We need a micro servo of the 9 g class for small model aircraft. We sell parts to airframe kit brands and as spares, and flyers want one that drops into the planes they already have. Plan on 200,000 a year. We mould, machine and assemble in our own plant, with a toolroom, presses and gear cutting. We also have steady suppliers for castings, springs, rubber, plating, electronics, motors and fasteners.

It has to fit a 23.5 x 12.5 mm cut-out with a 3 x 1 mm notch at one end for the lead. Two 2 mm screws hold it, 28.4 mm apart, with heads up to 5 mm across. There's 19 mm of room below the mounting face and 19 mm above it, horn and screw included. Keep the servo and its lead under 10 g, horns not counted. The output needs the usual 40-tooth spline, 4.7 mm over the teeth. The lead is 60 mm and plugs onto three 0.64 mm square pins at 2.54 mm.

It runs on 4.8 to 6 V from the receiver and follows a 1 to 2 ms pulse over 90 degrees each way. I want 0.147 N m at stall, which is 1.5 kg on a pushrod 10 mm out, and 500 degrees a second. It should hold a third of that load for a whole flight. People push horns on with a thumb, so allow 50 N straight down. Expect dust, but it needn't be waterproof. Pack horns for a pair of 1 mm pushrods and for a single link up to 1.8 mm thick, with a choice of hook-up points from 5 to 13 mm out.

## Design

## What the pushrod and the airframe ask

A 1.5 kg pull is 14.7 N; at 10 mm it makes 0.147 N m. The other loads are a 50 N push down the output and the motor's own stall on 6 V.

The cut-out sets the plan. The case is 23.0 x 12.0 at the mounting face and grows with draft to 23.18 x 12.18 at the lower seam, which leaves 0.16 a side. Everything wider sits above the mounting face.

## Motor, sensor and gears in one small box

A flat-sided brushed motor, 8 x 10 x 12, gives 22,000 rpm and 1.6 mN m at stall on 6 V. Speed and torque both fall with voltage, so 4.8 V gives 17,600 rpm and 1.28 mN m. For 500 deg/s (83 rpm) the ratio can't be much above 210.

| Choice | Taken | Alternative | Why it loses |
|---|---|---|---|
| Motor | upright, beside the potentiometer | lying under it | needs a crown or bevel gear, which must be held endwise to mesh well; spur gears may float |
| Gear shafts | two, shared by all wheels | one per stage, in line | 5.55 + 3 x 6 = 23.55 mm between the end axes alone, in a 23 mm case |
| Stages | four | three of 5.9 : 1 | at 6 mm centres a 41-tooth wheel of module 0.25 is 10.55 over its tips, even shifted inward 0.4 module; the gear room is 10.4 wide |
| Position sensor | on the output axis | geared to it | the extra mesh puts its backlash into the reading |

The motor's 8 mm lies along the case and its 10 mm across. Its rounded sides face the long walls and leave the corners to the case screws.

## 203 to 1 on two shafts

The stages are 7:32, 10:42, 9:29 and 7:23, which makes 203:1. The first and third gears turn on a hardened 1 mm pin. The second turns on the potentiometer's shaft, under the output gear. Faces grow with the load: 1.0, 1.3, 2.1 and 4.5 mm.

I allow 89 % a stage, or 63 % in all:

- On 6 V: 1.6 mN m x 203 x 0.63 = 0.205 N m.
- On 4.8 V: 1.28 x 203 x 0.63 = 0.164 N m. A motor of 1.4 mN m would make 0.143 here, 3 % too little.
- Free speed on 4.8 V: 17,600 / 203 = 87 rpm, or 520 deg/s.

The last mesh carries the most load. On 6 V, 0.205 N m at 4.6 mm is 45 N on a tooth. With a form factor of 0.3, 45 / (0.4 x 4.5 x 0.3) = 83 MPa, against about 105 for moist glass-filled nylon. That is enough for a stall, but not for endless stalls.

## Holding the output against the pushrod

The output's 4.96 mm journal runs in a 5.0 mm collar in the top cover. Below, the potentiometer shaft's 2 mm collar runs in the gear deck, so the potentiometer's own bush carries no side load.

A thumb's push closes two 0.02 mm gaps and then goes through the second gear into a boss on the deck. The sensor shaft can float 0.2 mm, so its wiper never takes the push.

The shaft between deck and output gear is only 1.4 mm thick, and it is the weak link, so it is steel with a yield of at least 800 MPa. With the arm pointing obliquely back over the gears, pushrod and tooth forces add up to about 17 N at the deck bore. 17 N x 5.4 mm / 0.27 mm³ is about 340 MPa, a little less with the second gear's opposing load, and that is about the yield of drawn brass. A third of the load gives under 120 MPa. In a horn's 5 mm hole the pushrod's share of the 17 N doubles from 7 to 14, and the motor's stall on 6 V then brings 340 x 24 / 17 x 0.205 / 0.147 = 669 MPa. Whether the end of so strong a shaft still rivets is for the supplier to show.

## Stops that a straight-pull mould can make

A lug on the output wheel's upper face meets two ribs in the cover at 95 degrees each way, 5 beyond the commanded travel. A lug under the wheel would need stops that a cover lowered over the gear can't carry.

## Pieces and how they are made

At 200,000 a year the plastic parts are moulded. Moulding holds about 0.1 mm here, so the running bores are cored small and reamed. The output journal stays as moulded, from a cavity lapped to size.

| Piece | Material | Process | What that asks of the shape |
|---|---|---|---|
| Top cover, middle case, bottom cover | PA6 | injection moulding | straight pull, 0.5 deg draft, 1.5 on the base; nylon fills the 0.8 mm walls |
| First gear | acetal | injection moulding | gate on the axis, stub drilled out |
| Second, third and output gears | PA6-GF30 | injection moulding | the same |
| Motor pinion | brass | turned, reamed, hobbed | module 0.3 |
| Horns | acetal | injection moulding | gate at the hub |
| Label | PET film | die cutting | plain outline |
| Control board | FR4 | etched and assembled in panels | notched round the screw posts |

Bought: motor, 5 kilohm potentiometer with a steel D shaft, 1 x 13 gear pin, four 1 x 19 case screws, 2 x 4 horn screw, and the lead with its plug.

## Board and lead

The 12.2 x 9.9 mm board lies under the potentiometer, between ledges of the middle case and ribs of the bottom cover. It carries the controller, a 3.3 V regulator and a bridge driver rated 1.8 A, against 0.86 A at stall. The lead leaves at the lower seam through a notch 2.7 x 0.9 mm, where a 0.2 mm ridge squeezes it. The inner wires are looped so that the board lifts out.

## Building and opening it

1. Press the pin into the middle case.
2. Press the pinion on the motor; glue the motor in from below. The pinion passes through the 4.05 mm hole for the motor's boss.
3. Push in the potentiometer from below. A key stops its body turning.
4. Drop on the greased gears. Press the output gear onto the shaft, with the shaft's lower end on an anvil.
5. Lower the top cover.
6. Solder the wires and lead, fit the board and bottom cover, and drive four screws from below.
7. Stick on the label.

The same four screws open it for a new lead. For new gears the output gear also has to be pulled off its shaft. The motor is glued and stays.

## Check against the brief

| Target | Verdict |
|---|---|
| Cut-out 23.5 x 12.5 | met: 23.18 x 12.18 at the widest place below the tabs; the 2.7 x 0.9 lead passes the 3 x 1 notch |
| Screws 28.4 apart, 5 mm heads | met: 2.6 mm holes, with 0.3 of play a side; 5 mm heads end 11.7 from the middle, the case with its root blend at 11.68 |
| 19 mm below and above | met: 16.5 below; 16.6 above, over the horn screw |
| Under 10 g | met by estimate: 9.7 g for the set, less 0.7 for horns and screw |
| Spline, plug | met: 40 teeth, 4.7 over them; three sockets at 2.54 for 0.64 pins |
| 60 mm lead | met as a nominal length; about 59 mm shows between case and plug |
| 90 deg each way | met for travel: stops at 95; following the 1 to 2 ms pulse isn't shown, as it needs the controller's program and a test |
| 0.147 N m on 4.8 to 6 V | not shown yet: 0.164 N m on 4.8 V, less 4 % in the bridge driver (about 0.28 ohm beside the motor's 7), is 0.158, which leaves 7 % for the estimated 63 %; the gears' losses and the motor's 1.6 mN m at this size and speed to be tested on samples, and a stronger motor found if they fall short |
| 1.5 kg at 10 mm, any direction | met by calculation: 340 MPa in the shaft in the worst direction, and 669 at a 6 V stall in a 5 mm hole, against a yield of 800; any lasting set to be tested, and whether the shaft's end rivets is for the supplier to show |
| 500 deg/s | 520 free on 4.8 V; to be tested with gear drag, and if that takes over 3.8 % the motor must be faster |
| A third of the load for a flight | to be tested for motor heat |
| 50 N push | met for bearing pressure: at most 26 MPa, where the output gear rests on the second gear, against about 105; bending of the 1 mm deck to be tested, and the deck thickened if it keeps a set |
| Dust | stepped seams, no seals; to be tested |
| Horns | met: 1.2 mm holes from 5 to 15 mm, 2.0 mm holes from 5 to 13 mm |

Full stall for more than some seconds overheats the motor, and there is no fuse. That can burn a hand or start a fire, so the controller is to cut the drive back to a third when the output stays stalled; its program isn't in the model yet. On 4.8 V, less the bridge driver's loss, that leaves 0.158 / 3 = 0.053 N m, against 0.049 for a third of the load, and gear friction helps to hold; a heat test has to set the delay.

Trade-offs I accept: a hard landing or a forced horn can strip the plastic teeth, and metal gears would add weight. Free play at the output is about 2 degrees by estimate; less would need closer bores and teeth.

I won't release the servo until the controller's program is written, the delay of its stall cut-back is set, and samples have passed the tests named above and shown that the shaft's end rivets.

design.py (build123d, millimetres) builds the pieces and their assembly, and ends with product, the parts list, where each made piece names the folder of its shop programs. Its other words: bodies: what moves as one, the first standing still; joins: how the copies of a body hold; joints: a tree, each at 0 in the pose drawn; stops: copies that meet at the end of a range; couples: gears, screws, belts and cables; cables: drawn only; order: each copy with the way it comes from, and how far; show: about six seconds of the product at work; beside: lies by the product; part_of: the larger machine; yearly: how many are made in a year; spec: the ratings, loads, sizes and flows of such a product; drives: what moves each axis; tools: tool points with their payload; tolerances: datums, sizes and fits that matter, by piece. Part 1 of 2:

FILE: design.py
"""9 g digital sub-micro servo with a 60 mm lead, two horns and a horn screw."""

from math import acos, asin, atan, cos, degrees, pi, radians, sin, tan

from build123d import *


# Case; heights from the base
CASE_L, CASE_W, CASE_R = 23, 12, 0.8  # at the upper seam
LOW_SEAM, TOP_SEAM, TAB_TOP, ROOF, TOWER_TOP, SPLINE_TOP = 6, 16.5, 18.9, 23.7, 27.7, 30.7
DRAFT, BASE_DRAFT = 0.5, 1.5
EDGE_R, TOWER_EDGE_R, ROOT_R = 0.15, 0.3, 0.2
TAB_SPAN, TAB_HOLES, TAB_HOLE_D, TAB_SLOT = 33.2, 28.4, 2.6, 1.6
BEVEL_L, BEVEL_H = 0.9, 1.2
TOWER_D, BOSS_D, DISC_D, DISC_H = 11.8, 6, 2.6, 0.2
NICK_L, NICK_W, NICK_H = 0.15, 5, 0.2  # in the lower seam at the label end, where the gate is trimmed
LABEL_X, LABEL_L, LABEL_W, LABEL_R, LABEL_T = -7.1, 6.1, 9.9, 0.6, 0.1
LABEL_MARGIN, LABEL_SINK = 0.25, 0.15
RECESS_H, RECESS_R = 0.7, 1.1  # for the screw heads
WALL, GEAR_WALL, ROOF_WALL, RIB = 1, 0.8, 1, 0.9
LIP_L, LIP_W, LIP_H, SKIRT, SEAM_PLAY, LEAD_IN = 5.4, 0.7, 0.5, 0.5, 0.06, 0.15
SCREW_X, SCREW_Y, POST_D, SCREW_HOLE = 10.1, 4.6, 2.3, 1.15
PILOT_D, PILOT_DEPTH, INNER_R = 0.8, 4.8, 0.25
SEAT_X, SEAT_Y = 7.9, 2.4  # where the corner blocks that seat the potentiometer begin
PIN_BOSS_D, PARTITION = 2.6, 1.1
THRUST_D, THRUST_CUT = 4, 0.6  # boss that carries the potentiometer's shaft and a push on the output, cut back to pass the first wheel
WELL_H, WELL_R, WELL_D = 0.8, 2.5, 10  # the gear deck lies sunk below the seam: depth, corner radius, room for the first wheel
RELIEF_L, RELIEF_W = 0.2, 3.2  # in the end wall, for the second wheel
COLLAR_D, STOP_W = 6.2, 1.4  # the output's bearing and the stop ribs
BACKING_D, BACKING_PLAY, LEDGE_Y, LEDGE_X = 6, 0.15, 4.3, -1.1  # ring behind the motor, ribs under the board
PINCH_W, PINCH_H = 0.5, 0.2  # ridge that squeezes the lead in its notch
DECK_TOP = TOP_SEAM - WELL_H
DECK = DECK_TOP - WALL  # underside of the gear deck
SPREAD = (TOP_SEAM - LOW_SEAM) * tan(radians(DRAFT))  # the case is this much a side larger at the lower seam

# Gear train, 203 : 1. The contact ratios are 1.19 to 1.27, and 1.12 or more with all the running play taken up.
# The first gear is acetal, the others glass-filled nylon. The middle stages take the modules that fill their centres.
# Each gear is gated on its axis, so it is round and has no weld line; the stub is drilled out of its bore or screw hole.
MOTOR_CENTRES, GEAR_CENTRES = 5.55, 6  # from the pin to the motor and to the output
# module, teeth of pinion and wheel, face width of the wheel, the pinion's shift in modules, tip diameters of pinion and wheel, tip clearance
STAGES = [(0.3, 7, 32, 1, 0.4, 2.85, 9.32, 0.095),
          (2 * GEAR_CENTRES / 52, 10, 42, 1.3, 0.4, 2.93, 9.96, 0.05),
          (2 * GEAR_CENTRES / 38, 9, 29, 2.1, 0.35, 3.65, 9.56, 0.05),
          (0.4, 7, 23, 4.5, 0.2, 3.72, 9.76, 0.06)]
PRESSURE_ANGLE = 25
BACKLASH = [0.06, 0.04, 0.04, 0.04]  # stage by stage; with the running play the output has 2 deg of free play
PINION_THINNING = 0.025  # in modules; the rest of the backlash comes off the wheel's teeth
RUN_PLAY = 0.03  # on the diameter; the bores of gears, deck and cover are cored small and reamed
WHEEL_GAP, THRUST_GAP, END_PLAY = 0.3, 0.02, 0.14  # between wheels that overlap, under each hub, and over each stack
SPIGOT_D, SPIGOT_H = 2, 0.2  # the third gear's thrust face
SEAT_ZONE, BORE_ZONE = 0.1, 0.06  # diameters within which the seats of motor and pin lie in the case, and each gear's bore to its teeth
DECK_BAND, STACK_BAND = 0.05, 0.06  # plus or minus, on each face that sets the end play: of the middle case, and of gears and cover
PIN_SEAT_BAND, MOTOR_SEAT_BAND, JOURNAL_BAND = [-0.06, 0.02], [-0.05, 0.05], [-0.08, 0]  # the pin is always tight, the motor's boss and the journal never
CRUSH, CRUSH_R = 0.1, 0.25  # ribs that grip a pressed part give this much a side
OUT_X = 5.6
PIN_X = OUT_X - GEAR_CENTRES
MOTOR_X = PIN_X - MOTOR_CENTRES
WHEEL_Z = [DECK_TOP + WHEEL_GAP + sum(stage[3] + WHEEL_GAP for stage in STAGES[:k]) for k in range(4)]
WHEEL_TOP = WHEEL_Z[3] + STAGES[3][3]
PIN_D, PIN_L, PIN_Z, PIN_FIT = 1, 13, 14.2, 0.03  # tight in the deck, free in the cover, shut in between two blind holes
PINION_Z, PINION_L, PINION_BORE, PINION_CHAMFER = 15.85, 1.8, 0.985, 0.1  # reamed for a press fit on the motor shaft

# Output
SPLINE_TEETH, SPLINE_D, SPLINE_ROOT_D, SPLINE_L = 40, 4.7, 4.3, 2.4
BEARING_D, JOURNAL_PLAY = 5, 0.04  # the journal's cavity is lapped to size after the first shots
JOURNAL_D = BEARING_D - JOURNAL_PLAY
OUT_PILOT_D, OUT_MOUTH_D, OUT_MOUTH_H = 1.6, 2.8, 0.15
OUT_PILOT_DEPTH, OUT_HUB_D, OUT_RIM_D, OUT_WEB = 4, 3.2, 5.8, 1.2
LUG_W, LUG_H, LUG_FROM, LUG_TO = 2.4, 0.95, 3.3, 4.85  # stop lug on the wheel's upper face
TRAVEL = 95  # each way from the centre to a stop

# Motor, M10 frame
MOTOR_D, MOTOR_FLATS, MOTOR_L, MOTOR_CAP_L, CAN_WALL = 10, 8, 12, 1.5, 0.35
MOTOR_BOSS_D, MOTOR_BOSS_H, MOTOR_SHAFT_D, MOTOR_SHAFT_L = 4, 1, 1, 3.2
REAR_BOSS_D, REAR_BOSS_H, MOTOR_TAG_Y, GLUE_GAP = 3.5, 0.8, 3.7, 0.05
ARMATURE_D, ARMATURE_L, ARMATURE_Z, AIR_GAP, COMMUTATOR_D = 6.4, 6, -1.6, 0.15, 1.8
ROTOR_FLOAT, BUSH_PLAY = 0.05, 0.02

# Potentiometer, 5 kilohm
POT_D, POT_H, POT_WALL, POT_SHAFT_D, POT_COLLAR_D = 9.6, 3.4, 0.8, 1.4, 2
POT_FLAT, POT_FLAT_L, POT_GRIP, SEAT_H, SEAT_PLAY = 0.25, 2.5, 4, 3, 0.1
POT_FLOAT, TIP_ROOM = 0.2, 0.3  # the shaft's float each way on its wiper spring, and the room over its tip in the output gear
KEY_X, KEY_L, KEY_W, KEY_H = 3.3, 1.4, 1, 0.8  # keeps the body from turning; its flanks have no play
POT_TAG_X, POT_TAG_PITCH, WIPER_D = 2.5, 1.6, 7
TAG_W, TAG_T, TAG_L = 0.9, 0.2, 1.5  # solder tags of motor and potentiometer

# Board and wires
BOARD_FROM, BOARD_TO, BOARD_W, BOARD_T, BOARD_R, BOARD_PLAY = -1.8, 10.4, 9.9, 0.8, 0.5, 0.15
LEAD_PAD_X, LEAD_PAD_PITCH, MOTOR_PAD_X, MOTOR_PAD_Y, POT_PAD_X = 9.1, 1.1, -0.4, 3.85, 9
CORE_D = 0.9
WIRE_D, LOOP_R, LOOP_X = 0.5, 1.6, 5.5  # inner wires, looped so that the board lifts out for soldering
BOARD_Z = LOW_SEAM + LIP_H  # the side with the controller, which faces down
WAIST = (BOARD_Z + TOP_SEAM) / 2
LEAD_Z = BOARD_Z - CORE_D / 2

# Plug, JR pattern: sockets at 2.54 for 0.64 square pins
PLUG_L, PLUG_W, PLUG_T, PLUG_PITCH, PLUG_CHAMFER = 13.5, 7.9, 2.6, 2.54, 0.4
GRIP_L, GRIP_H, CELL, PLUG_MOUTH, PLUG_FRONT = 4.7, 0.4, 1.9, 1, 0.7
WINDOW_FROM, WINDOW_TO, LATCH_L, LATCH_W = 8.3, 10.2, 2.8, 1.3
SOCKET_W, SOCKET_T, CRIMP_X, CRIMP_L = 1.7, 0.2, 1.5, 3.5

# Horns and their screw
HUB_D, HUB_H, ARM_T, ARM_ROOT_R, HORN_EDGE_R = 7.1, 4, 1.5, 2.8, 0.25
SOCKET_DEPTH, HORN_HOLE_D = 2.1, 2.6
SPLINE_GRIP = 0.02  # the socket is this much under the spline's diameter, so a horn pushes on and stays
HEAD_ROOM_D, HEAD_ROOM_H = 4.7, 1.1
FIRST_HOLE = 5
DOUBLE_ARM = dict(reach=14.9, tip_r=1.8, holes=6, pitch=2, hole_d=1.2)
SINGLE_ARM = dict(reach=14.7, tip_r=2.2, holes=3, pitch=4, hole_d=2)
HORN_SCREW_D, HORN_SCREW_L, FLANGE_D, FLANGE_T, DOME_D, DOME_H = 2, 4, 4.4, 0.4, 3.5, 1.2  # grips 1.5 diameters; the spline carries the torque
CASE_SCREW_D, CASE_SCREW_L, CASE_HEAD_D, CASE_HEAD_H = 1, 19, 1.9, 0.6

DOUBLE_PLACE = Location((2.3, -20.6, 0), (0, 0, 4))
SINGLE_PLACE = Location((8.9, -32.1, 0), (0, 0, 5))
SCREW_TILT = degrees(atan((FLANGE_D - HORN_SCREW_D) / 2 / (HORN_SCREW_L - 0.4)))
SCREW_PLACE = Location((3.2, -42.7, FLANGE_D / 2 * cos(radians(SCREW_TILT))), (0, 0, 5)) * Rot(0, SCREW_TILT - 90, 0)
PLUG_PLACE = Location((70.3, 2.9, 4.9)) * Rot(0, 0, 12.5) * Rot(0, 3.5, 0) * Rot(64, 0, 0)

UP = (Align.CENTER, Align.CENTER, Align.MIN)
DOWN = (Align.CENTER, Align.CENTER, Align.MAX)
CORNERS = [(x, y) for x in (-SCREW_X, SCREW_X) for y in (-SCREW_Y, SCREW_Y)]


def level(z):
    return Plane.XY.offset(z)


def hanging(z):
    """A sketch plane at height z from which features grow downward."""
    return Plane(origin=(0, 0, z), x_dir=(1, 0, 0), z_dir=(0, 0, -1))


def polar(radius, angle):
    return radius * cos(angle), radius * sin(angle)


def case_outline(grow=0):
    """The case's outline at the upper seam, larger by so much a side."""
    with BuildSketch() as outline:
        RectangleRounded(CASE_L + 2 * grow, CASE_W + 2 * grow, max(CASE_R + grow, 0.3))
    return outline.sketch


def motor_outline(grow=0):
    with BuildSketch() as outline:
        Circle(MOTOR_D / 2 + grow)
        Rectangle(MOTOR_FLATS + 2 * grow, 2 * MOTOR_D, mode=Mode.INTERSECT)
    return outline.sketch


def involute(angle):
    return tan(angle) - angle


def gear_outline(module, teeth, shift, tip, root, gap_at, thinning):
    """Involute teeth with fully rounded roots, between the radii root and tip; one gap points to the angle gap_at; thinning is in modules."""
    alpha = radians(PRESSURE_ANGLE)
    base = module * teeth / 2 * cos(alpha)
    gap = (pi / 2 - 2 * shift * tan(alpha) + thinning) / teeth - involute(alpha)
    first, last = 0, tan(acos(base / (tip + 0.1 * module)))
    for _ in range(60):  # the roll angle at which the root's arc runs into the flank without a notch
        first = max(0, root / base - tan(pi / 4 - (gap + first) / 2))
    rolls = [first + (last - first) * (k / 5) ** 0.7 for k in range(6)]
    flank = [polar(base / cos(atan(roll)), gap + roll - atan(roll)) for roll in rolls]
    other = [(x, -y) for x, y in flank]
    with BuildSketch() as space:
        with BuildLine():
            Spline(flank)
            Polyline(flank[-1], (tip + module, 0), other[-1])
            Spline(other)
            ThreePointArc(other[0], (root, 0), flank[0])
        make_face()
    with BuildSketch() as outline:
        Circle(tip)
        with PolarLocations(0, teeth, gap_at):
            add(space.sketch, mode=Mode.SUBTRACT)
    return outline.sketch


def wheel_outline(stage, toward):
    """The wheel of a stage, with a gap toward its pinion; its shift makes the pair fit their centres."""
    module, mate_teeth, teeth, _, mate_shift, mate_d, tip_d, clearance = STAGES[stage]
    alpha, both, centres = radians(PRESSURE_ANGLE), mate_teeth + teeth, GEAR_CENTRES if stage else MOTOR_CENTRES
    working = acos(module * both / 2 * cos(alpha) / centres)
    shift = (involute(working) - involute(alpha)) * both / (2 * tan(alpha)) - mate_shift
    return gear_outline(module, teeth, shift, tip_d / 2, centres - mate_d / 2 - clearance, toward, BACKLASH[stage] / module - PINION_THINNING)


def pinion_outline(stage, toward):
    """The pinion of a stage, with a tooth toward its wheel."""
    module, teeth, _, _, shift, tip_d, mate_d, clearance = STAGES[stage]
    centres = GEAR_CENTRES if stage else MOTOR_CENTRES
    return gear_outline(module, teeth, shift, tip_d / 2, centres - mate_d / 2 - clearance, toward + 180 / teeth, PINION_THINNING)


def spline_outline(grow=0):
    """The 40-tooth servo spline."""
    radii = SPLINE_D / 2 + grow, SPLINE_ROOT_D / 2 + grow
    with BuildSketch() as outline:
        Polygon(*[polar(radii[k % 2], k * pi / SPLINE_TEETH) for k in range(2 * SPLINE_TEETH)], align=None)
    return outline.sketch


def lead_in(d, size=LEAD_IN):
    """The cone that chamfers a hole's mouth at z = 0; the hole runs toward +z."""
    with BuildPart() as cone:
        Cone(d / 2 + size, d / 2, size, align=UP)
    return cone.part


def crush_ribs(d, length, angles):
    """Ribs with tapered ends that grip a part of diameter d, which comes in at z = 0."""
    with BuildPart() as ribs:
        with Locations([polar(d / 2 - CRUSH + CRUSH_R, radians(angle)) for angle in angles]):
            Cylinder(CRUSH_R, length, align=UP)
        chamfer(ribs.edges().group_by(Axis.Z)[0], LEAD_IN)
    return ribs.part


def make_top_cover():
    ceiling, tower_ceiling, collar = ROOF - ROOF_WALL, TOWER_TOP - GEAR_WALL, WHEEL_TOP + END_PLAY
    pin_boss = collar + SPIGOT_H
    end = CASE_L / 2 - (ROOF - TOP_SEAM) * tan(radians(DRAFT))
    with BuildPart() as tabs:
        with BuildSketch(level(TOP_SEAM)):
            RectangleRounded(TAB_SPAN, CASE_W, CASE_R)
        extrude(amount=TAB_TOP - TOP_SEAM, taper=DRAFT)
        fillet(tabs.edges().group_by(Axis.Z)[-1], EDGE_R)
        with BuildSketch(level(TOP_SEAM)):
            with GridLocations(TAB_HOLES, 0, 2, 1):
                Circle(TAB_HOLE_D / 2)
            with GridLocations(TAB_SPAN, 0, 2, 1):
                Rectangle(TAB_SPAN - TAB_HOLES, TAB_SLOT)
        extrude(amount=TAB_TOP - TOP_SEAM, mode=Mode.SUBTRACT)
    with BuildPart() as tower:
        for x, d in ((OUT_X, TOWER_D), (PIN_X, BOSS_D)):
            with BuildSketch(level(ceiling)):
                with Locations((x, 0)):
                    Circle(d / 2)
            extrude(amount=TOWER_TOP - ceiling, taper=DRAFT)
        fillet([e for e in tower.edges() if abs(e.center().X - PIN_X) < BOSS_D / 2 and abs(e.center().Y) > 1 and ceiling + 1 < e.center().Z < TOWER_TOP - 1], TOWER_EDGE_R)
        fillet(tower.faces().sort_by(Axis.Z)[-1].edges(), TOWER_EDGE_R)
        with Locations((PIN_X, 0, TOWER_TOP)):
            Cylinder(DISC_D / 2, DISC_H, align=UP)
        fillet(tower.edges().group_by(Axis.Z)[-1], DISC_H / 2)
    with BuildPart() as room:
        with BuildSketch(level(TOP_SEAM)):
            add(case_outline(-GEAR_WALL))
        extrude(amount=ceiling - TOP_SEAM, taper=DRAFT)
        fillet(room.edges().group_by(Axis.Z)[-1], ROOT_R)
        with BuildSketch(level(TOP_SEAM)):
            with Locations((CASE_L / 2 - GEAR_WALL, 0)):
                RectangleRounded(2 * RELIEF_L, RELIEF_W, EDGE_R)
        extrude(amount=WHEEL_Z[2] + WHEEL_GAP - TOP_SEAM, taper=DRAFT)
        with BuildSketch(hanging(ceiling)):
            with Locations(CORNERS):
                Circle(POST_D / 2 + 0.1)
        extrude(amount=ceiling - TOP_SEAM, taper=DRAFT, mode=Mode.SUBTRACT)
        for x, d, top in ((PIN_X, BOSS_D, pin_boss), (OUT_X, TOWER_D, tower_ceiling)):
            with BuildSketch(level(ceiling - WALL)):
                with Locations((x, 0)):
                    Circle(d / 2 - GEAR_WALL)
            extrude(amount=top - ceiling + WALL, taper=DRAFT)
            fillet(room.edges().group_by(Axis.Z)[-1], INNER_R)
        with BuildSketch(level(collar)):  # bearing collar and the two stop ribs
            with Locations((OUT_X, 0)):
                Circle(COLLAR_D / 2)
            for side in (1, -1):
                with Locations(Location((OUT_X, 0), side * TRAVEL) * Location((TOWER_D / 4, side * (LUG_W + STOP_W) / 2))):
                    Rectangle(TOWER_D / 2, STOP_W)
        extrude(amount=tower_ceiling - collar, mode=Mode.SUBTRACT)
        with Locations((PIN_X, 0, pin_boss)):  # boss round the pin's socket
            Cylinder(PIN_BOSS_D / 2, WALL, align=UP, mode=Mode.SUBTRACT)
    with BuildPart() as cover:
        with BuildSketch(level(TOP_SEAM)):
            add(case_outline())
        extrude(amount=ROOF - TOP_SEAM, taper=DRAFT)
        fillet(cover.edges().group_by(Axis.Z)[-1], EDGE_R)
        with BuildSketch(Plane.XZ):
            Polygon((-end - BEVEL_L, ROOF - 2 * BEVEL_H), (-end + 2 * BEVEL_L, ROOF + BEVEL_H), (-end - BEVEL_L, ROOF + BEVEL_H), align=None)
        extrude(amount=CASE_W, both=True, mode=Mode.SUBTRACT)
        add(tabs.part)
        add(tower.part)
        with BuildSketch(Plane.XZ):  # blends at the roots of the tabs
            with Locations((-CASE_L / 2 + (TAB_TOP - TOP_SEAM) * tan(radians(DRAFT)) - ROOT_R, TAB_TOP + ROOT_R)):
                Rectangle(2 * ROOT_R, 2 * ROOT_R, align=(Align.MIN, Align.MAX))
                Circle(ROOT_R, mode=Mode.SUBTRACT)
            mirror(about=Plane.YZ)
        extrude(amount=CASE_W / 2 - CASE_R, both=True)
        with BuildSketch(level(ROOF)):
            with Locations((LABEL_X, 0)):
                RectangleRounded(LABEL_L + 2 * LABEL_MARGIN, LABEL_W + 2 * LABEL_MARGIN, LABEL_R + LABEL_MARGIN)
        extrude(amount=-LABEL_SINK, mode=Mode.SUBTRACT)
        add(room.part, mode=Mode.SUBTRACT)
        with Locations((OUT_X, 0, collar)):
            Cylinder(BEARING_D / 2, TOWER_TOP - collar, align=UP, mode=Mode.SUBTRACT)
            add(lead_in(BEARING_D), mode=Mode.SUBTRACT)
        with Locations((PIN_X, 0, pin_boss)):
            Cylinder((PIN_D + PIN_FIT) / 2, PIN_Z + PIN_L + 1.5 * END_PLAY - pin_boss, align=UP, mode=Mode.SUBTRACT)
            add(lead_in(PIN_D + PIN_FIT), mode=Mode.SUBTRACT)
        with Locations([(x, y, TOP_SEAM) for x, y in CORNERS]):
            Cylinder(PILOT_D / 2, PILOT_DEPTH, align=UP, mode=Mode.SUBTRACT)
            add(lead_in(PILOT_D), mode=Mode.SUBTRACT)
    return cover.part


def make_middle_case():
    depth, ledge = DECK - LOW_SEAM, BOARD_Z + BOARD_T + BOARD_PLAY
    pin_boss, thrust = WHEEL_Z[0] - THRUST_GAP, WHEEL_Z[1] - THRUST_GAP
    opening = depth * tan(radians(DRAFT))  # pockets are this much a side wider at the mouth than at the deck
    with BuildPart() as bay:
        with BuildSketch(level(LOW_SEAM)):
            add(case_outline(SPREAD - WALL))
            with Locations((MOTOR_X + MOTOR_FLATS / 2 + PARTITION - opening, 0)):
                Rectangle(CASE_L, 2 * CASE_W, align=(Align.MIN, Align.CENTER), mode=Mode.INTERSECT)
        extrude(amount=depth, taper=DRAFT)
        with BuildSketch(hanging(DECK)):
            with Locations([(SEAT_X + 2, side * (SEAT_Y + 2)) for side in (1, -1)]):
                Rectangle(4, 4)
        extrude(amount=DECK - ledge, taper=DRAFT, mode=Mode.SUBTRACT)
        with Locations((PIN_X, 0, DECK)):  # holds the pin and backs a rib of the potentiometer's seat
            Cylinder(PIN_BOSS_D / 2, SEAT_H, align=DOWN, mode=Mode.SUBTRACT)
        with Locations((OUT_X, 0, LOW_SEAM)):  # the potentiometer's seat
            Cone((POT_D + SEAT_PLAY) / 2 + opening, (POT_D + SEAT_PLAY) / 2, depth, align=UP)
        with BuildSketch(level(LOW_SEAM)):  # room for the board
            add(case_outline(SPREAD - WALL))
            with Locations((MOTOR_X + MOTOR_FLATS / 2 - 1, 0)):
                Rectangle(CASE_L, 2 * CASE_W, align=(Align.MIN, Align.CENTER), mode=Mode.INTERSECT)
        extrude(amount=ledge - LOW_SEAM, taper=DRAFT)
        with Locations([(x, y, LOW_SEAM) for x, y in CORNERS]):
            Cylinder(POST_D / 2, ledge - LOW_SEAM, align=UP, mode=Mode.SUBTRACT)
    with BuildPart() as motor_pocket:
        for z, play in ((LOW_SEAM, GLUE_GAP + opening), (DECK, GLUE_GAP)):
            with BuildSketch(level(z)):
                with Locations((MOTOR_X, 0)):
                    add(motor_outline(play))
        loft(ruled=True)
        fillet(motor_pocket.edges().group_by(Axis.Z)[-1], INNER_R)
    with BuildPart() as lips:
        x, y = CASE_L / 2 - GEAR_WALL - SEAM_PLAY - LIP_W / 2, CASE_W / 2 - GEAR_WALL - SEAM_PLAY - LIP_W / 2
        with BuildSketch(level(TOP_SEAM)):
            with GridLocations(2 * SCREW_X - POST_D - LIP_L - LIP_W, 2 * y, 2, 2):
                Rectangle(LIP_L, LIP_W)
            with GridLocations(2 * x, 0, 2, 1):
                Rectangle(LIP_W, 2 * SCREW_Y - POST_D - LIP_W)
        extrude(amount=LIP_H)
        chamfer(lips.edges().group_by(Axis.Z)[-1], LEAD_IN)
    with BuildPart() as case:
        with BuildSketch(level(LOW_SEAM)):
            add(case_outline(SPREAD))
        extrude(amount=TOP_SEAM - LOW_SEAM, taper=DRAFT)
        add(lips.part)
        with BuildSketch(level(TOP_SEAM)):  # well for the first stage
            RectangleRounded(2 * x - LIP_W, 2 * y - LIP_W, WELL_R)
            with Locations((PIN_X, 0)):
                Circle(WELL_D / 2)
        extrude(amount=-WELL_H, mode=Mode.SUBTRACT)
        with Locations((PIN_X, 0, DECK_TOP)):
            Cylinder(PIN_BOSS_D / 2, pin_boss - DECK_TOP, align=UP)
        with BuildSketch(level(DECK_TOP)):
            with Locations((OUT_X, 0)):
                Circle(THRUST_D / 2)
            with Locations((OUT_X - THRUST_CUT, 0)):
                Rectangle(THRUST_D, 2 * THRUST_D, align=(Align.MAX, Align.CENTER), mode=Mode.SUBTRACT)
        extrude(amount=thrust - DECK_TOP)
        add(bay.part, mode=Mode.SUBTRACT)
        with Locations((OUT_X, 0, DECK - SEAT_H)):
            add(crush_ribs(POT_D, SEAT_H, (45, -45, 180)))
        add(motor_pocket.part, mode=Mode.SUBTRACT)
        with BuildSketch(level(LOW_SEAM)):  # rebate for the bottom cover, notch for the lead
            add(case_outline(SPREAD - SKIRT))
            with Locations((CASE_L / 2, 0)):
                Rectangle(2 * WALL, 3 * CORE_D)
        extrude(amount=LIP_H, mode=Mode.SUBTRACT)
        for x, d in ((MOTOR_X, MOTOR_BOSS_D + GLUE_GAP), (OUT_X, POT_COLLAR_D + RUN_PLAY)):
            with Locations((x, 0, DECK)):
                Cylinder(d / 2, thrust - DECK, align=UP, mode=Mode.SUBTRACT)
                add(lead_in(d), mode=Mode.SUBTRACT)
        with BuildSketch(level(DECK)):
            with Locations((OUT_X + KEY_X, 0)):
                RectangleRounded(KEY_L + 2 * SEAT_PLAY, KEY_W, LEAD_IN)
        extrude(amount=WALL, mode=Mode.SUBTRACT)
        with Locations(Location((PIN_X, 0, pin_boss), (180, 0, 0))):
            Cylinder((PIN_D - PIN_FIT) / 2, pin_boss - PIN_Z, align=UP, mode=Mode.SUBTRACT)
            add(lead_in(PIN_D - PIN_FIT), mode=Mode.SUBTRACT)
        for plane in (level(WAIST), hanging(WAIST)):  # screw holes, narrowest half way up
            with BuildSketch(plane):
                with Locations(CORNERS):
                    Circle(SCREW_HOLE / 2)
            extrude(amount=TOP_SEAM - WAIST, taper=-DRAFT, mode=Mode.SUBTRACT)
    return case.part


def make_bottom_cover():
    with BuildPart() as room:
        with BuildSketch(hanging(BOARD_Z)):
            add(case_outline(SPREAD - WALL))
        extrude(amount=BOARD_Z - WALL, taper=BASE_DRAFT)
        fillet(room.edges().group_by(Axis.Z)[0], EDGE_R)
        with BuildSketch(level(WALL)):  # pads over the corner recesses
            with Locations(CORNERS):
                Circle(RECESS_R + WALL)
        extrude(amount=RECESS_H, mode=Mode.SUBTRACT)
        with BuildSketch(level(WALL)):
            with Locations(CORNERS):
                Circle(POST_D / 2)
        extrude(amount=BOARD_Z - WALL, taper=DRAFT, mode=Mode.SUBTRACT)
        for x, width in ((LEDGE_X, RIB), (SEAT_X + RIB, 2 * RIB)):  # ribs under the board
            with BuildSketch(level(WALL)):
                with Locations([(x, side * (LEDGE_Y + 1)) for side in (1, -1)]):
                    Rectangle(width + 0.1, 2)
            extrude(amount=BOARD_Z - WALL, taper=DRAFT, mode=Mode.SUBTRACT)
        with BuildSketch(level(WALL)):
            with Locations((MOTOR_X, 0)):
                Circle(BACKING_D / 2)
                Circle(BACKING_D / 2 - RIB, mode=Mode.SUBTRACT)
        extrude(amount=DECK - MOTOR_L - BACKING_PLAY - WALL, mode=Mode.SUBTRACT)
    with BuildPart() as cover:
        with BuildSketch(hanging(LOW_SEAM)):
            add(case_outline(SPREAD))
        extrude(amount=LOW_SEAM, taper=BASE_DRAFT)
        fillet(cover.edges().group_by(Axis.Z)[0], EDGE_R)
        with BuildSketch(level(LOW_SEAM)):  # spigot
            add(case_outline(SPREAD - SKIRT - SEAM_PLAY))
        extrude(amount=LIP_H)
        chamfer(cover.edges().group_by(Axis.Z)[-1], LEAD_IN / 2)
        add(room.part, mode=Mode.SUBTRACT)
        with BuildSketch():
            with GridLocations(2 * (SCREW_X + RECESS_R), 2 * (SCREW_Y + RECESS_R), 2, 2):
                RectangleRounded(4 * RECESS_R, 4 * RECESS_R, RECESS_R)
        extrude(amount=RECESS_H, mode=Mode.SUBTRACT)
        with Locations(CORNERS):
            Cylinder(SCREW_HOLE / 2, BOARD_Z, align=UP, mode=Mode.SUBTRACT)
        with Locations((-CASE_L / 2 - SPREAD, 0, LOW_SEAM)):
            Box(2 * NICK_L, NICK_W, NICK_H, align=DOWN, mode=Mode.SUBTRACT)
        with Locations((CASE_L / 2, 0, BOARD_Z)):  # notch for the lead
            Box(3 * WALL, 3 * CORE_D, CORE_D, align=DOWN, mode=Mode.SUBTRACT)
        with BuildSketch(Plane.XZ):
            with Locations((CASE_L / 2 - WALL / 2, BOARD_Z - CORE_D)):
                Trapezoid(PINCH_W, PINCH_H, 60, align=(Align.CENTER, Align.MIN))
        extrude(amount=1.5 * CORE_D, both=True)
    return cover.part


def make_label():
    with BuildPart() as label:
        with BuildSketch():
            RectangleRounded(LABEL_L, LABEL_W, LABEL_R)
        extrude(amount=LABEL_T)
    return label.part


def compound_gear(stage, wheel_toward, pinion_toward, shaft_d):
    """The wheel of one stage under the pinion of the next; the wheel's underside is z = 0."""
    last = stage == 2
    face, height = STAGES[stage][3], (WHEEL_TOP if last else WHEEL_Z[stage + 2] - THRUST_GAP) - WHEEL_Z[stage]
    with BuildPart() as gear:
        with BuildSketch():
            add(wheel_outline(stage, wheel_toward))
        extrude(amount=face)
        with BuildSketch():
            add(pinion_outline(stage + 1, pinion_toward))
        extrude(amount=height)
        if last:
            Cylinder(SPIGOT_D / 2, height + SPIGOT_H, align=UP)
        Cylinder((shaft_d + RUN_PLAY) / 2, height + SPIGOT_H, align=UP, mode=Mode.SUBTRACT)
        add(lead_in(shaft_d + RUN_PLAY), mode=Mode.SUBTRACT)
    return gear.part


def make_first_gear():
    return compound_gear(0, 180, 0, PIN_D)


def make_second_gear():
    return compound_gear(1, 180, 180, POT_SHAFT_D)


def make_third_gear():
    return compound_gear(2, 0, 0, PIN_D)


def make_output_gear():
    face, top = STAGES[3][3], SPLINE_TOP - WHEEL_Z[3]
    flat, seat, ramp = POT_SHAFT_D / 2 - POT_FLAT, POT_GRIP + TIP_ROOM, POT_GRIP - POT_FLAT_L + 5 * LEAD_IN
    with BuildPart() as spline:
        with BuildSketch(level(top - SPLINE_L)):
            add(spline_outline())
        extrude(amount=SPLINE_L)
        with BuildSketch(Plane.XZ):
            Polygon((SPLINE_ROOT_D / 2 - 0.1, top), (SPLINE_D / 2 + 0.1, top - 0.35), (SPLINE_D / 2 + 0.1, top), align=None)
        revolve(axis=Axis.Z, mode=Mode.SUBTRACT)
    with BuildPart() as gear:
        with BuildSketch():
            add(wheel_outline(3, 180))
        extrude(amount=face)
        with BuildSketch():
            Circle(OUT_RIM_D / 2)
            Circle(OUT_HUB_D / 2, mode=Mode.SUBTRACT)
        extrude(amount=face - OUT_WEB, mode=Mode.SUBTRACT)
        fillet(gear.edges().filter_by(GeomType.CIRCLE).filter_by_position(Axis.Z, face - OUT_WEB - 0.01, face - OUT_WEB + 0.01), INNER_R)
        with Locations((0, 0, face)):
            Cylinder(JOURNAL_D / 2, top - SPLINE_L - face, align=UP)
        chamfer(gear.edges().group_by(Axis.Z)[-1], LEAD_IN / 2)
        fillet([e for e in gear.edges().filter_by(GeomType.CIRCLE) if abs(e.radius - JOURNAL_D / 2) + abs(e.center().Z - face) < 0.01], EDGE_R)
        add(spline.part)
        with BuildSketch():  # stop lug
            Circle(LUG_TO)
            Circle(LUG_FROM, mode=Mode.SUBTRACT)
            Rectangle(2 * LUG_TO, LUG_W, align=(Align.MIN, Align.CENTER), mode=Mode.INTERSECT)
        extrude(amount=face + LUG_H)
        with BuildSketch():  # seat for the flatted potentiometer shaft
            Circle((POT_SHAFT_D + RUN_PLAY) / 2)
        extrude(amount=seat, mode=Mode.SUBTRACT)
        add(lead_in(POT_SHAFT_D + RUN_PLAY), mode=Mode.SUBTRACT)
        with BuildSketch(Plane.XZ):  # the flat, with a ramp at its mouth
            Polygon((flat, seat), (flat, ramp), (flat + 2 * POT_FLAT, ramp - 2 * POT_FLAT), (flat + 2 * POT_FLAT, seat), align=None)
        extrude(amount=POT_SHAFT_D / 2, both=True)
        with Locations((0, 0, LEAD_IN)):  # ribs take up the play and press the tip against the flat; the seat's wall bears the side load
            add(crush_ribs(POT_SHAFT_D, seat - LEAD_IN, (0, 120, -120)))
        with Locations((0, 0, top)):
            Cylinder(OUT_PILOT_D / 2, OUT_PILOT_DEPTH, align=DOWN, mode=Mode.SUBTRACT)
            Cylinder(OUT_MOUTH_D / 2, OUT_MOUTH_H, align=DOWN, mode=Mode.SUBTRACT)
    return gear.part


def make_motor_pinion():
    with BuildPart() as pinion:
        with BuildSketch():
            add(pinion_outline(0, 0))
        extrude(amount=PINION_L)
        with BuildSketch(Plane.XZ):
            tip = STAGES[0][5] / 2
            Polygon((tip - PINION_CHAMFER, 0), (tip + PINION_CHAMFER, 0), (tip + PINION_CHAMFER, 2 * PINION_CHAMFER), align=None)
        revolve(axis=Axis.Z, mode=Mode.SUBTRACT)
        Cylinder(PINION_BORE / 2, PINION_L, align=UP, mode=Mode.SUBTRACT)
        add(lead_in(PINION_BORE, PINION_CHAMFER), mode=Mode.SUBTRACT)
    return pinion.part


def horn(arms, reach, tip_r, holes, pitch, hole_d):
    """A horn with its outer face on z = 0 and its hub up."""
    lean = pi / 2 - asin((ARM_ROOT_R - tip_r) / reach)
    (root_x, root_y), (tip_x, tip_y) = polar(ARM_ROOT_R, lean), polar(tip_r, lean)
    with BuildPart() as arm:
        with BuildSketch():
            with BuildLine():
                Line((-root_x, root_y), (-reach - tip_x, tip_y))
                ThreePointArc((-reach - tip_x, tip_y), (-reach - tip_r, 0), (-reach - tip_x, -tip_y))
                Polyline((-reach - tip_x, -tip_y), (-root_x, -root_y), (-root_x, root_y))
            make_face()
        extrude(amount=ARM_T, taper=DRAFT)
        fillet(arm.edges().group_by(Axis.Z)[0] + arm.edges().group_by(Axis.Z)[-1], HORN_EDGE_R)
        with Locations([(-FIRST_HOLE - k * pitch, 0) for k in range(holes)]):
            Cylinder(hole_d / 2, ARM_T, align=UP, mode=Mode.SUBTRACT)
    with BuildPart() as part:
        with BuildSketch():
            Circle(HUB_D / 2)
        extrude(amount=HUB_H, taper=DRAFT)
        fillet(part.edges().filter_by(GeomType.CIRCLE), HORN_EDGE_R)
        with PolarLocations(0, arms):
            add(arm.part)
        fillet([e for e in part.edges().filter_by(GeomType.CIRCLE).filter_by_position(Axis.Z, ARM_T - 0.01, ARM_T + 0.01) if e.radius > ARM_ROOT_R], ROOT_R)
        with BuildSketch(level(HUB_H)):
            add(spline_outline(-SPLINE_GRIP / 2))
        extrude(amount=-SOCKET_DEPTH, mode=Mode.SUBTRACT)
        with Locations(Location((0, 0, HUB_H), (180, 0, 0))):
            add(lead_in(SPLINE_ROOT_D, 2 * LEAD_IN), mode=Mode.SUBTRACT)
        Cylinder(HEAD_ROOM_D / 2, HEAD_ROOM_H, align=UP, mode=Mode.SUBTRACT)
        Cylinder(HORN_HOLE_D / 2, HUB_H, align=UP, mode=Mode.SUBTRACT)
    return part.part


def make_double_horn():
    return horn(2, **DOUBLE_ARM)


def make_single_horn():
    return horn(1, **SINGLE_ARM)


def make_board():
    notch = POST_D / 2 + BOARD_PLAY
    with BuildPart() as board:
        with BuildSketch():
            with Locations(((BOARD_FROM + BOARD_TO) / 2, 0)):
                RectangleRounded(BOARD_TO - BOARD_FROM, BOARD_W, BOARD_R)
            with Locations([(SCREW_X + notch, side * (SCREW_Y + notch)) for side in (1, -1)]):
                RectangleRounded(4 * notch, 4 * notch, notch, mode=Mode.SUBTRACT)
        extrude(amount=BOARD_T)
        with Locations([(MOTOR_PAD_X, side * MOTOR_PAD_Y) for side in (1, -1)]):
            Cylinder(WIRE_D / 2, BOARD_T, align=UP, mode=Mode.SUBTRACT)
    return board.part


# Bought parts

def make_motor_can():
    """Drawn can with its front bush and two magnets; the front face is z = 0."""
    length = MOTOR_L - MOTOR_CAP_L
    with BuildPart() as can:
        with BuildSketch():
            add(motor_outline())
        extrude(amount=-length)
        fillet(can.edges().group_by(Axis.Z)[-1], CAN_WALL)
        Cylinder(MOTOR_BOSS_D / 2, MOTOR_BOSS_H, align=UP)
        chamfer(can.edges().group_by(Axis.Z)[-1], LEAD_IN)
        with BuildSketch(level(-CAN_WALL)):
            add(motor_outline(-CAN_WALL))
        extrude(amount=-length, mode=Mode.SUBTRACT)
        with BuildSketch(level(ARMATURE_Z)):
            add(motor_outline(-CAN_WALL / 2))
            Circle(ARMATURE_D / 2 + AIR_GAP, mode=Mode.SUBTRACT)
            Rectangle(MOTOR_D, ARMATURE_D / 2, mode=Mode.SUBTRACT)
        extrude(amount=-ARMATURE_L)
        Cylinder((MOTOR_SHAFT_D + BUSH_PLAY) / 2, 3 * MOTOR_BOSS_H, mode=Mode.SUBTRACT)
    return can.part


def make_motor_cap():
    with BuildPart() as cap:
        with BuildSketch(level(-MOTOR_L)):
            add(motor_outline(-0.1))
        extrude(amount=MOTOR_CAP_L)
        with Locations((0, 0, -MOTOR_L)):
            Cylinder(REAR_BOSS_D / 2, REAR_BOSS_H, align=DOWN)
            Cylinder((MOTOR_SHAFT_D + BUSH_PLAY) / 2, MOTOR_CAP_L, align=UP, mode=Mode.SUBTRACT)
    return cap.part


def make_motor_rotor():
    """Shaft, three-pole armature and commutator."""
    with BuildPart() as rotor:
        with Locations((0, 0, -MOTOR_L + ROTOR_FLOAT)):
            Cylinder(MOTOR_SHAFT_D / 2, MOTOR_L - ROTOR_FLOAT + MOTOR_SHAFT_L, align=UP)
        chamfer(rotor.edges().group_by(Axis.Z)[-1], 0.1)
        with BuildSketch(level(ARMATURE_Z)):
            Circle(ARMATURE_D / 2)
            with PolarLocations(ARMATURE_D / 2, 3):
                SlotOverall(ARMATURE_D / 2, 0.8, mode=Mode.SUBTRACT)
        extrude(amount=-ARMATURE_L)
        with Locations((0, 0, -CAN_WALL - ROTOR_FLOAT)):
            Cylinder(COMMUTATOR_D / 2, MOTOR_L - MOTOR_CAP_L - CAN_WALL - 2 * ROTOR_FLOAT, align=DOWN)
    return rotor.part


def make_tag():
    with BuildPart() as tag:
        Box(TAG_W, TAG_T, TAG_L, align=DOWN)
        fillet(tag.edges().filter_by(Axis.Y).group_by(Axis.Z)[0], TAG_W / 3)
    return tag.part


def make_potentiometer_body():
    """The face that seats on the deck is z = 0."""
    with BuildPart() as body:
        Cylinder(POT_D / 2, POT_H, align=DOWN)
        chamfer(body.edges().filter_by(GeomType.CIRCLE), LEAD_IN)
        with BuildSketch():
            with Locations((KEY_X, 0)):
                RectangleRounded(KEY_L, KEY_W, LEAD_IN)
        extrude(amount=KEY_H)
        chamfer(body.edges().group_by(Axis.Z)[-1], LEAD_IN / 2)
        with Locations((0, 0, -POT_WALL)):
            Cylinder(POT_D / 2 - POT_WALL, POT_H - 2 * POT_WALL, align=DOWN, mode=Mode.SUBTRACT)
        Cylinder(POT_COLLAR_D / 2 + RUN_PLAY, POT_H, align=DOWN, mode=Mode.SUBTRACT)
    return body.part


def make_potentiometer_shaft():
    """Steel shaft with its wiper, riveted end, collar and flatted tip."""
    shoulder, tip = WHEEL_Z[1] - POT_FLOAT - DECK, WHEEL_Z[3] + POT_GRIP - DECK
    with BuildPart() as shaft:
        Cylinder(POT_SHAFT_D / 2, tip, align=UP)
        chamfer(shaft.edges().group_by(Axis.Z)[-1], 0.1)
        with Locations((0, 0, shoulder)):
            Cylinder(POT_COLLAR_D / 2, shoulder + POT_H + POT_FLOAT, align=DOWN)
        with Locations((0, 0, -POT_H - POT_FLOAT)):
            Cylinder(POT_COLLAR_D / 2 + 0.3, 0.3, align=DOWN)
        with Locations((0, 0, -POT_H + POT_WALL + POT_FLOAT)):
            Cylinder(WIPER_D / 2, 0.3, align=UP)
        with Locations((POT_SHAFT_D / 2 - POT_FLAT, 0, tip)):
            Box(1, 2, POT_FLAT_L, align=(Align.MIN, Align.CENTER, Align.MAX), mode=Mode.SUBTRACT)
    return shaft.part


def make_gear_pin():
    with BuildPart() as pin:
        Cylinder(PIN_D / 2, PIN_L, align=UP)
        chamfer(pin.edges().filter_by(GeomType.CIRCLE), 0.1)
    return pin.part


def cross_recess(span, depth):
    """A cross recess that opens at z = 0."""
    with BuildPart() as recess:
        Cone(span / 6, span / 2, depth, align=DOWN)
        with BuildSketch():
            Rectangle(span, span / 4)
            Rectangle(span / 4, span)
            Rectangle(span / 2.2, span / 2.2, rotation=45)
        extrude(amount=-depth, mode=Mode.INTERSECT)
    return recess.part


def make_case_screw():
    with BuildPart() as screw:
        Cylinder(CASE_HEAD_D / 2, CASE_HEAD_H, align=UP)
        fillet(screw.edges().group_by(Axis.Z)[-1], CASE_HEAD_H / 2)
        Cylinder(CASE_SCREW_D / 2, CASE_SCREW_L, align=DOWN)
        chamfer(screw.edges().group_by(Axis.Z)[0], 0.2)
        with Locations((0, 0, CASE_HEAD_H)):
            add(cross_recess(1.2, 0.5), mode=Mode.SUBTRACT)
    return screw.part


def make_horn_screw():
    with BuildPart() as screw:
        Cylinder(FLANGE_D / 2, FLANGE_T, align=UP)
        fillet(screw.edges().group_by(Axis.Z)[-1], FLANGE_T / 2)
        Cylinder(DOME_D / 2, FLANGE_T + DOME_H, align=UP)
        fillet(screw.edges().group_by(Axis.Z)[-1], 0.8 * DOME_H)
        Cylinder(HORN_SCREW_D / 2, HORN_SCREW_L, align=DOWN)
        chamfer(screw.edges().group_by(Axis.Z)[0], 0.4)
        with Locations(Location((0, 0, FLANGE_T + DOME_H), (0, 0, 45))):
            add(cross_recess(2.4, 1.3), mode=Mode.SUBTRACT)
    return screw.part


def make_plug_housing():
    """The wires come in at x = 0; the latches face +z."""
    ahead = (Align.MIN, Align.CENTER, Align.CENTER)
    with BuildPart() as plug:
        Box(PLUG_L, PLUG_W, PLUG_T, align=ahead)
        chamfer(plug.edges().filter_by(Axis.X).group_by(Axis.Z)[-1], PLUG_CHAMFER)
        with Locations((0, 0, -(PLUG_T + GRIP_H) / 2)):
            Box(GRIP_L, PLUG_W, GRIP_H, align=ahead)
        with Locations((WINDOW_FROM, 0, PLUG_T / 2)):
            Box(WINDOW_TO - WINDOW_FROM, 2 * PLUG_PITCH + CELL, PLUG_T - CELL + 0.1, align=ahead, mode=Mode.SUBTRACT)
        with GridLocations(0, PLUG_PITCH, 1, 3):
            Box(PLUG_L - PLUG_FRONT, CELL, CELL, align=ahead, mode=Mode.SUBTRACT)
            Box(PLUG_L, PLUG_MOUTH, PLUG_MOUTH, align=ahead, mode=Mode.SUBTRACT)
            with Locations([(WINDOW_FROM - LATCH_L, side * (CELL + LATCH_W) / 4, PLUG_T / 2) for side in (1, -1)]):
                Box(LATCH_L, (CELL - LATCH_W) / 2, PLUG_T / 2, align=ahead, mode=Mode.SUBTRACT)
            with Locations((WINDOW_FROM - 0.8, 0, CELL / 2 - 0.1)):  # barb of the latch
                Box(0.8, LATCH_W, 0.3, align=ahead)
    return plug.part


def make_plug_socket():
    with BuildPart() as socket:
        with BuildSketch(Plane.YZ.offset(WINDOW_FROM)):
            RectangleRounded(SOCKET_W, CELL, SOCKET_T)
            Rectangle(SOCKET_W - 2 * SOCKET_T, CELL - 2 * SOCKET_T, mode=Mode.SUBTRACT)
        extrude(amount=PLUG_L - PLUG_FRONT - WINDOW_FROM)
        with Locations((CRIMP_X, 0, -CELL / 2)):
            Box(WINDOW_FROM - CRIMP_X, CORE_D, (CELL - CORE_D) / 2 - 0.1, align=(Align.MIN, Align.CENTER, Align.MIN))
        with BuildSketch(Plane.YZ.offset(CRIMP_X)):
            Circle(CORE_D / 2 + SOCKET_T)
            Circle(CORE_D / 2, mode=Mode.SUBTRACT)
        extrude(amount=CRIMP_L)
    return socket.part

if __name__ == "__main__":
    motor, pot = Location((MOTOR_X, 0, DECK)), Location((OUT_X, 0, DECK))
    tag, case_screw, plug_socket = make_tag(), make_case_screw(), make_plug_socket()
    assembly = Compound(children=[
        Location() * make_middle_case(),  # Middle case-1
        Location() * make_top_cover(),  # Top cover-1
        Location() * make_bottom_cover(),  # Bottom cover-1
        Location((LABEL_X, 0, ROOF - LABEL_SINK)) * make_label(),  # Label-1
        *[Location((x, y, RECESS_H), (180, 0, 0)) * case_screw for x, y in CORNERS],  # Case screw
        motor * make_motor_can(),  # Motor can-1
        motor * make_motor_cap(),  # Motor end cap-1
        *[Location((MOTOR_X, side * MOTOR_TAG_Y, DECK - MOTOR_L)) * tag for side in (1, -1)],  # Motor tag
        motor * make_motor_rotor(),  # Motor rotor-1
        Location((MOTOR_X, 0, PINION_Z)) * make_motor_pinion(),  # Motor pinion-1
        Location((PIN_X, 0, PIN_Z)) * make_gear_pin(),  # Gear pin-1
        Location((PIN_X, 0, WHEEL_Z[0])) * make_first_gear(),  # First gear-1
        Location((OUT_X, 0, WHEEL_Z[1])) * make_second_gear(),  # Second gear-1
        Location((PIN_X, 0, WHEEL_Z[2])) * make_third_gear(),  # Third gear-1
        Location((OUT_X, 0, WHEEL_Z[3])) * make_output_gear(),  # Output gear-1
        pot * make_potentiometer_body(),  # Potentiometer body-1
        *[Location((POT_TAG_X, k * POT_TAG_PITCH, DECK - POT_H), (0, 0, 90)) * tag for k in (1, 0, -1)],  # Potentiometer tag
        pot * make_potentiometer_shaft(),  # Potentiometer shaft-1
        Location((0, 0, BOARD_Z + BOARD_T), (180, 0, 0)) * make_board(),  # Control board-1
        PLUG_PLACE * make_plug_housing(),  # Plug housing-1
        *[PLUG_PLACE * Location((0, k * PLUG_PITCH, 0)) * plug_socket for k in (1, 0, -1)],  # Plug socket
        DOUBLE_PLACE * make_double_horn(),  # Double horn-1
        SINGLE_PLACE * make_single_horn(),  # Single horn-1
        SCREW_PLACE * make_horn_screw(),  # Horn screw-1
    ])

MOTOR = "small brushed DC motor M10, 8 x 10 x 12, 6 V, 22000 rpm, 0.86 A and 1.6 mN m at stall"
POTENTIOMETER = "servo potentiometer 5k linear, 9.6 mm, 220 deg, with steel D shaft, yield 800 MPa or more"
PLUG = "JR servo plug, 3-way, 2.54 mm, with crimp sockets, 3 A"
RATIOS = [-wheel / pinion for _, pinion, wheel, *_ in STAGES]
LEAD_WAY = [((17, 0, 5.8), (1, 0, -0.1), 0), ((27, 0.2, 4.5), (1, 0.08, -0.1), 5), ((44, 1.6, 3.8), (1, 0.07, -0.01), 25), ((61, 2.1, 3.9), (1, 0.01, 0.04), 45)]  # place, heading, twist
SEAM_POINT = [0, (GEAR_WALL - CASE_W) / 2, TOP_SEAM]
LEAD_CORES = [(1, "#f0b018 plastic"), (0, "#e8402c plastic"), (-1, "#70443c plastic")]


def lead_core(side, finish):
    """One core of the ribbon, from its pad through the notch to its socket."""
    along = list((PLUG_PLACE * Location((1, 0, 0))).position - PLUG_PLACE.position)
    through = [["case", [LEAD_PAD_X, side * LEAD_PAD_PITCH, LEAD_Z], [1, 0, 0]], ["case", [CASE_L / 2 - WALL, side * CORE_D, LEAD_Z], [1, 0, 0]], ["case", [CASE_L / 2 + 0.5, side * CORE_D, LEAD_Z], [1, 0, 0]]]
    for (x, y, z), heading, twist in LEAD_WAY:
        across, up = polar(side * CORE_D, radians(twist))
        through.append(["case", [x, y + across, z + up], list(heading)])
    through += [["case", list((PLUG_PLACE * Location((x, side * PLUG_PITCH, 0))).position), along] for x in (0, CRIMP_X + CRIMP_L)]
    return {"d": CORE_D, "finish": finish, "through": through}


def motor_wire(side, finish):
    """From its tag, round a loop under the board and up to its pad."""
    z, y = DECK - MOTOR_L - TAG_L + 0.4, MOTOR_TAG_Y - 2 * LOOP_R
    rise = BOARD_Z - 2 * LOOP_R
    return {"d": WIRE_D, "finish": finish, "through": [
        ["case", [MOTOR_X + TAG_W / 2, side * MOTOR_TAG_Y, z], [1, 0, 0]],
        ["case", [LOOP_X, side * MOTOR_TAG_Y, z], [1, 0, 0]],
        ["case", [LOOP_X + LOOP_R, side * (y + LOOP_R), z], [0, -side, 0]],
        ["case", [LOOP_X, side * y, z], [-1, 0, 0]],
        ["case", [MOTOR_PAD_X + LOOP_R, side * y, rise], [-1, 0, 0]],
        ["case", [MOTOR_PAD_X, side * (MOTOR_PAD_Y - LOOP_R), rise], [0, side, 0]],
        ["case", [MOTOR_PAD_X, side * MOTOR_PAD_Y, rise + LOOP_R], [0, 0, 1]],
        ["case", [MOTOR_PAD_X, side * MOTOR_PAD_Y, BOARD_Z], [0, 0, 1]]]}


def potentiometer_wire(side, finish):
    """From its tag, round a loop over the board's parts and down to its pad; the middle one loops above its neighbour."""
    y, out, pad = side * POT_TAG_PITCH, side or 1, BOARD_Z + BOARD_T
    high, low, back = DECK - POT_H - TAG_L + (0.1 if side else 0.65), pad + LOOP_R + 0.3, POT_TAG_X - 1.2
    far = y + out * 2 * LOOP_R - side * 0.2
    return {"d": WIRE_D, "finish": finish, "through": [
        ["case", [POT_TAG_X + TAG_T / 2, y, high], [1, 0, 0]],
        ["case", [LOOP_X, y, high], [1, 0, 0]],
        ["case", [LOOP_X + LOOP_R, (y + far) / 2, high], [0, out, 0]],
        ["case", [LOOP_X, far, high], [-1, 0, 0]],
        ["case", [back, far, high], [-1, 0, 0]],
        ["case", [back - LOOP_R, (y + far) / 2, (high + low) / 2], [0, -out, -0.5]],
        ["case", [back, y, low], [1, 0, 0]],
        ["case", [POT_PAD_X - LOOP_R, y, low], [1, 0, 0]],
        ["case", [POT_PAD_X, y, pad], [0, 0, -1]]]}


def gear_tolerances(shaft_d, height):
    """A compound gear's bore to its teeth, and its two thrust faces."""
    face = shaft_d / 2 + 2 * LEAD_IN
    return {"datums": [[face, 0, 0]], "features": [{"at": [0, 0, height / 2], "position": BORE_ZONE}, *[{"at": [face, 0, z], "place": STACK_BAND} for z in (0, height)]]}


def hinge(name, x, z, **more):
    return {"name": name, "type": "hinge", "on": "case", "moves": name, "at": [x, 0, z], "axis": [0, 0, 1], **more}


product = {
    "name": "9 g digital sub-micro servo with 60 mm lead",
    "yearly": 200000,
    "part_of": "model aircraft",
    "pieces": {
        "Middle case": {"folder": "middle_case", "material": "PA6", "finish": "#242426 plastic"},
        "Top cover": {"folder": "top_cover", "material": "PA6", "finish": "#242426 plastic"},
        "Bottom cover": {"folder": "bottom_cover", "material": "PA6", "finish": "#242426 plastic"},
        "Label": {"folder": "label", "material": "PET", "finish": "#a4a8b0 plastic"},
        "Motor pinion": {"folder": "motor_pinion", "material": "brass C360", "finish": "brass"},
        "First gear": {"folder": "first_gear", "material": "acetal (POM)", "finish": "#d8dabc plastic"},
        "Second gear": {"folder": "second_gear", "material": "PA6-GF30", "finish": "#d8dabc plastic"},
        "Third gear": {"folder": "third_gear", "material": "PA6-GF30", "finish": "#d8dabc plastic"},
        "Output gear": {"folder": "output_gear", "material": "PA6-GF30", "finish": "#d8dabc plastic"},
        "Control board": {"folder": "control_board", "material": "FR4", "finish": "green plastic"},
        "Double horn": {"folder": "double_horn", "material": "acetal (POM)", "finish": "white plastic"},
        "Single horn": {"folder": "single_horn", "material": "acetal (POM)", "finish": "white plastic"},
        "Gear pin": {"bought": "hardened and ground shaft 1 x 13, 52 HRC", "material": "stainless steel 420", "finish": "steel", "grams": 0.08},
        "Case screw": {"bought": "thread-forming pan head screw 1 x 19, cross recess", "material": "steel", "finish": "nickel", "grams": 0.11,
                       "threads": [{"male": True, "d": CASE_SCREW_D, "pitch": -0.32, "from": [0, 0, 5 - CASE_SCREW_L], "to": [0, 0, -CASE_SCREW_L]}]},
        "Horn screw": {"bought": "thread-forming washer head screw 2 x 4, cross recess", "material": "steel", "finish": "nickel", "grams": 0.18,
                       "threads": [{"male": True, "d": HORN_SCREW_D, "pitch": -0.6, "from": [0, 0, 0], "to": [0, 0, -HORN_SCREW_L]}]},
        "Motor can": {"bought": MOTOR, "material": "steel", "finish": "zinc steel", "grams": 1.8},
        "Motor end cap": {"bought": MOTOR, "material": "PA6", "finish": "#d8d060 plastic", "grams": 0.2},
        "Motor tag": {"bought": MOTOR, "material": "brass", "finish": "tin"},
        "Motor rotor": {"bought": MOTOR, "material": "steel", "finish": "steel", "grams": 1.2},
        "Potentiometer body": {"bought": POTENTIOMETER, "material": "PBT", "finish": "black plastic", "grams": 0.25},
        "Potentiometer tag": {"bought": POTENTIOMETER, "material": "brass", "finish": "tin"},
        "Potentiometer shaft": {"bought": POTENTIOMETER, "material": "steel", "finish": "steel", "grams": 0.28},
        "Plug housing": {"bought": PLUG, "material": "PBT", "finish": "#2a2a2c plastic", "grams": 0.2},
        "Plug socket": {"bought": PLUG, "material": "phosphor bronze", "finish": "gold", "grams": 0.06},
    },
    "bodies": {
        "case": ["Middle case-1"],
        "output": ["Output gear-1", "Potentiometer shaft-1"],
        "third gear": ["Third gear-1"],
        "second gear": ["Second gear-1"],
        "first gear": ["First gear-1"],
        "rotor": ["Motor rotor-1", "Motor pinion-1"],
    },
    # The potentiometer and the output gear are pressed into crush ribs; the gear goes on, with the shaft's riveted end on an anvil, until the stack closes.
    # The output turns in the cover's collar and, by the potentiometer's shaft, in the deck's bore; the potentiometer's own bush bears no side load.
    # A push on the output reaches the deck's boss through the second gear after 0.04, a pull the cover's collar after 0.14: both lie within the shaft's float.
    "joins": [
        ["Gear pin-1", "Middle case-1", "press"],
        ["Motor can-1", "Middle case-1", "glue"],
        ["Potentiometer body-1", "Middle case-1", "press"],
        ["Motor pinion-1", "Motor rotor-1", "press"],
        ["Output gear-1", "Potentiometer shaft-1", "press"],
        ["Label-1", "Top cover-1", "glue"],
    ],
    # The moulds are corrected after the first shots to hold the gear train's centres and lengths.
    # The reaming jigs locate each gear by its teeth, and case and cover by the pin's seat.
    "tolerances": {
        "Middle case": {"datums": [SEAM_POINT, [OUT_X, 0, DECK_TOP]], "features": [
            {"at": [MOTOR_X, 0, DECK + WALL / 2], "position": SEAT_ZONE, "size": MOTOR_SEAT_BAND},
            {"at": [PIN_X, 0, DECK + WALL / 2], "position": SEAT_ZONE, "size": PIN_SEAT_BAND},
            {"at": SEAM_POINT, "place": DECK_BAND},
            {"at": [PIN_X + PIN_D, 0, WHEEL_Z[0] - THRUST_GAP], "place": DECK_BAND},
            {"at": [OUT_X + POT_SHAFT_D, 0, WHEEL_Z[1] - THRUST_GAP], "place": DECK_BAND}]},
        "Top cover": {"datums": [SEAM_POINT, [OUT_X, 0, TOWER_TOP - GEAR_WALL]], "features": [
            {"at": [PIN_X, 0, TOWER_TOP - WALL], "position": SEAT_ZONE},
            {"at": SEAM_POINT, "place": STACK_BAND},
            {"at": [PIN_X + PIN_D, 0, WHEEL_TOP + END_PLAY + SPIGOT_H], "place": STACK_BAND},
            {"at": [OUT_X + (BEARING_D + COLLAR_D) / 4, 0, WHEEL_TOP + END_PLAY], "place": STACK_BAND}]},
        "First gear": gear_tolerances(PIN_D, WHEEL_Z[2] - THRUST_GAP - WHEEL_Z[0]),
        "Second gear": gear_tolerances(POT_SHAFT_D, WHEEL_Z[3] - THRUST_GAP - WHEEL_Z[1]),
        "Third gear": gear_tolerances(PIN_D, WHEEL_TOP + SPIGOT_H - WHEEL_Z[2]),
        "Output gear": {"datums": [[POT_SHAFT_D, 0, 0]], "features": [
            {"at": [JOURNAL_D / 2, 0, TOWER_TOP - GEAR_WALL - WHEEL_Z[3]], "size": JOURNAL_BAND},
            {"at": [POT_SHAFT_D, 0, 0], "place": STACK_BAND},
            {"at": [-COLLAR_D / 2, 0, STAGES[3][3]], "place": STACK_BAND}]},
    },
    # The output's range is from stop to stop; the controller uses 90 deg each way.
    "joints": [
        hinge("output", OUT_X, TOWER_TOP, range=[-TRAVEL, TRAVEL]),
        hinge("third gear", PIN_X, WHEEL_Z[2]),
        hinge("second gear", OUT_X, WHEEL_Z[1]),
        hinge("first gear", PIN_X, WHEEL_Z[0]),
        hinge("rotor", MOTOR_X, DECK),
    ],
    "stops": [{"joint": "output", "at": side * TRAVEL, "between": ["Output gear-1", "Top cover-1"]} for side in (1, -1)],
    "couples": [
        {"follows": "third gear", "drive": "output", "ratio": RATIOS[3], "between": ["Third gear-1", "Output gear-1"]},
        {"follows": "second gear", "drive": "third gear", "ratio": RATIOS[2], "between": ["Second gear-1", "Third gear-1"]},
        {"follows": "first gear", "drive": "second gear", "ratio": RATIOS[1], "between": ["First gear-1", "Second gear-1"]},
        {"follows": "rotor", "drive": "first gear", "ratio": RATIOS[0], "between": ["Motor pinion-1", "First gear-1"]},
    ],
    # The peak is the motor's stall torque on 6 V through the train at 63 %; 4.8 V gives the speed, 0.12 s for 60 deg.
    # The rating of 1.5 kgf cm is a stall torque, reached from 4.3 V; a third of it may stand for long
    "drives": [{"joint": "output", "by": ["Motor can-1", "Motor rotor-1"], "rated": 0.147, "peak": 0.205, "speed": 500, "brake": False}],
    # The load is a pushrod's pull across the axis, 10 mm out on a horn
    "tools": [{"on": "Output gear-1", "at": [OUT_X, -10, SPLINE_TOP], "payload_kg": 1.5}],
    # Servo rail: 4.8 to 6 V, 0.86 A at stall, from the receiver by the red and brown cores to J1; it feeds the bridge driver U3 and the regulator U2.
    # Logic rail: 3.3 V, 5 mA, from U2; it feeds the controller U1, the logic of U3 and the potentiometer.
    # Signal: a pulse of 1 to 2 ms by the yellow core and R1 to the capture input of U1.
    # Motor: by the red and black wires from U3 (DRV8837, 1.8 A), which has its own dead time, a braking state, and cut-outs for overcurrent and heat.
    # Potentiometer: 3.3 V, wiper and ground by the red, white and black wires; the wiper goes to the ADC of U1.
    # A servo of this kind has no holding brake, fuse or stop button: it stops when the receiver's supply is cut.
    # When the output stays stalled, U1 cuts the drive back to a third.
    "cables": [
        *[lead_core(side, finish) for side, finish in LEAD_CORES],
        motor_wire(1, "black plastic"), motor_wire(-1, "red plastic"),
        potentiometer_wire(1, "red plastic"), potentiometer_wire(0, "white plastic"), potentiometer_wire(-1, "black plastic"),
    ],
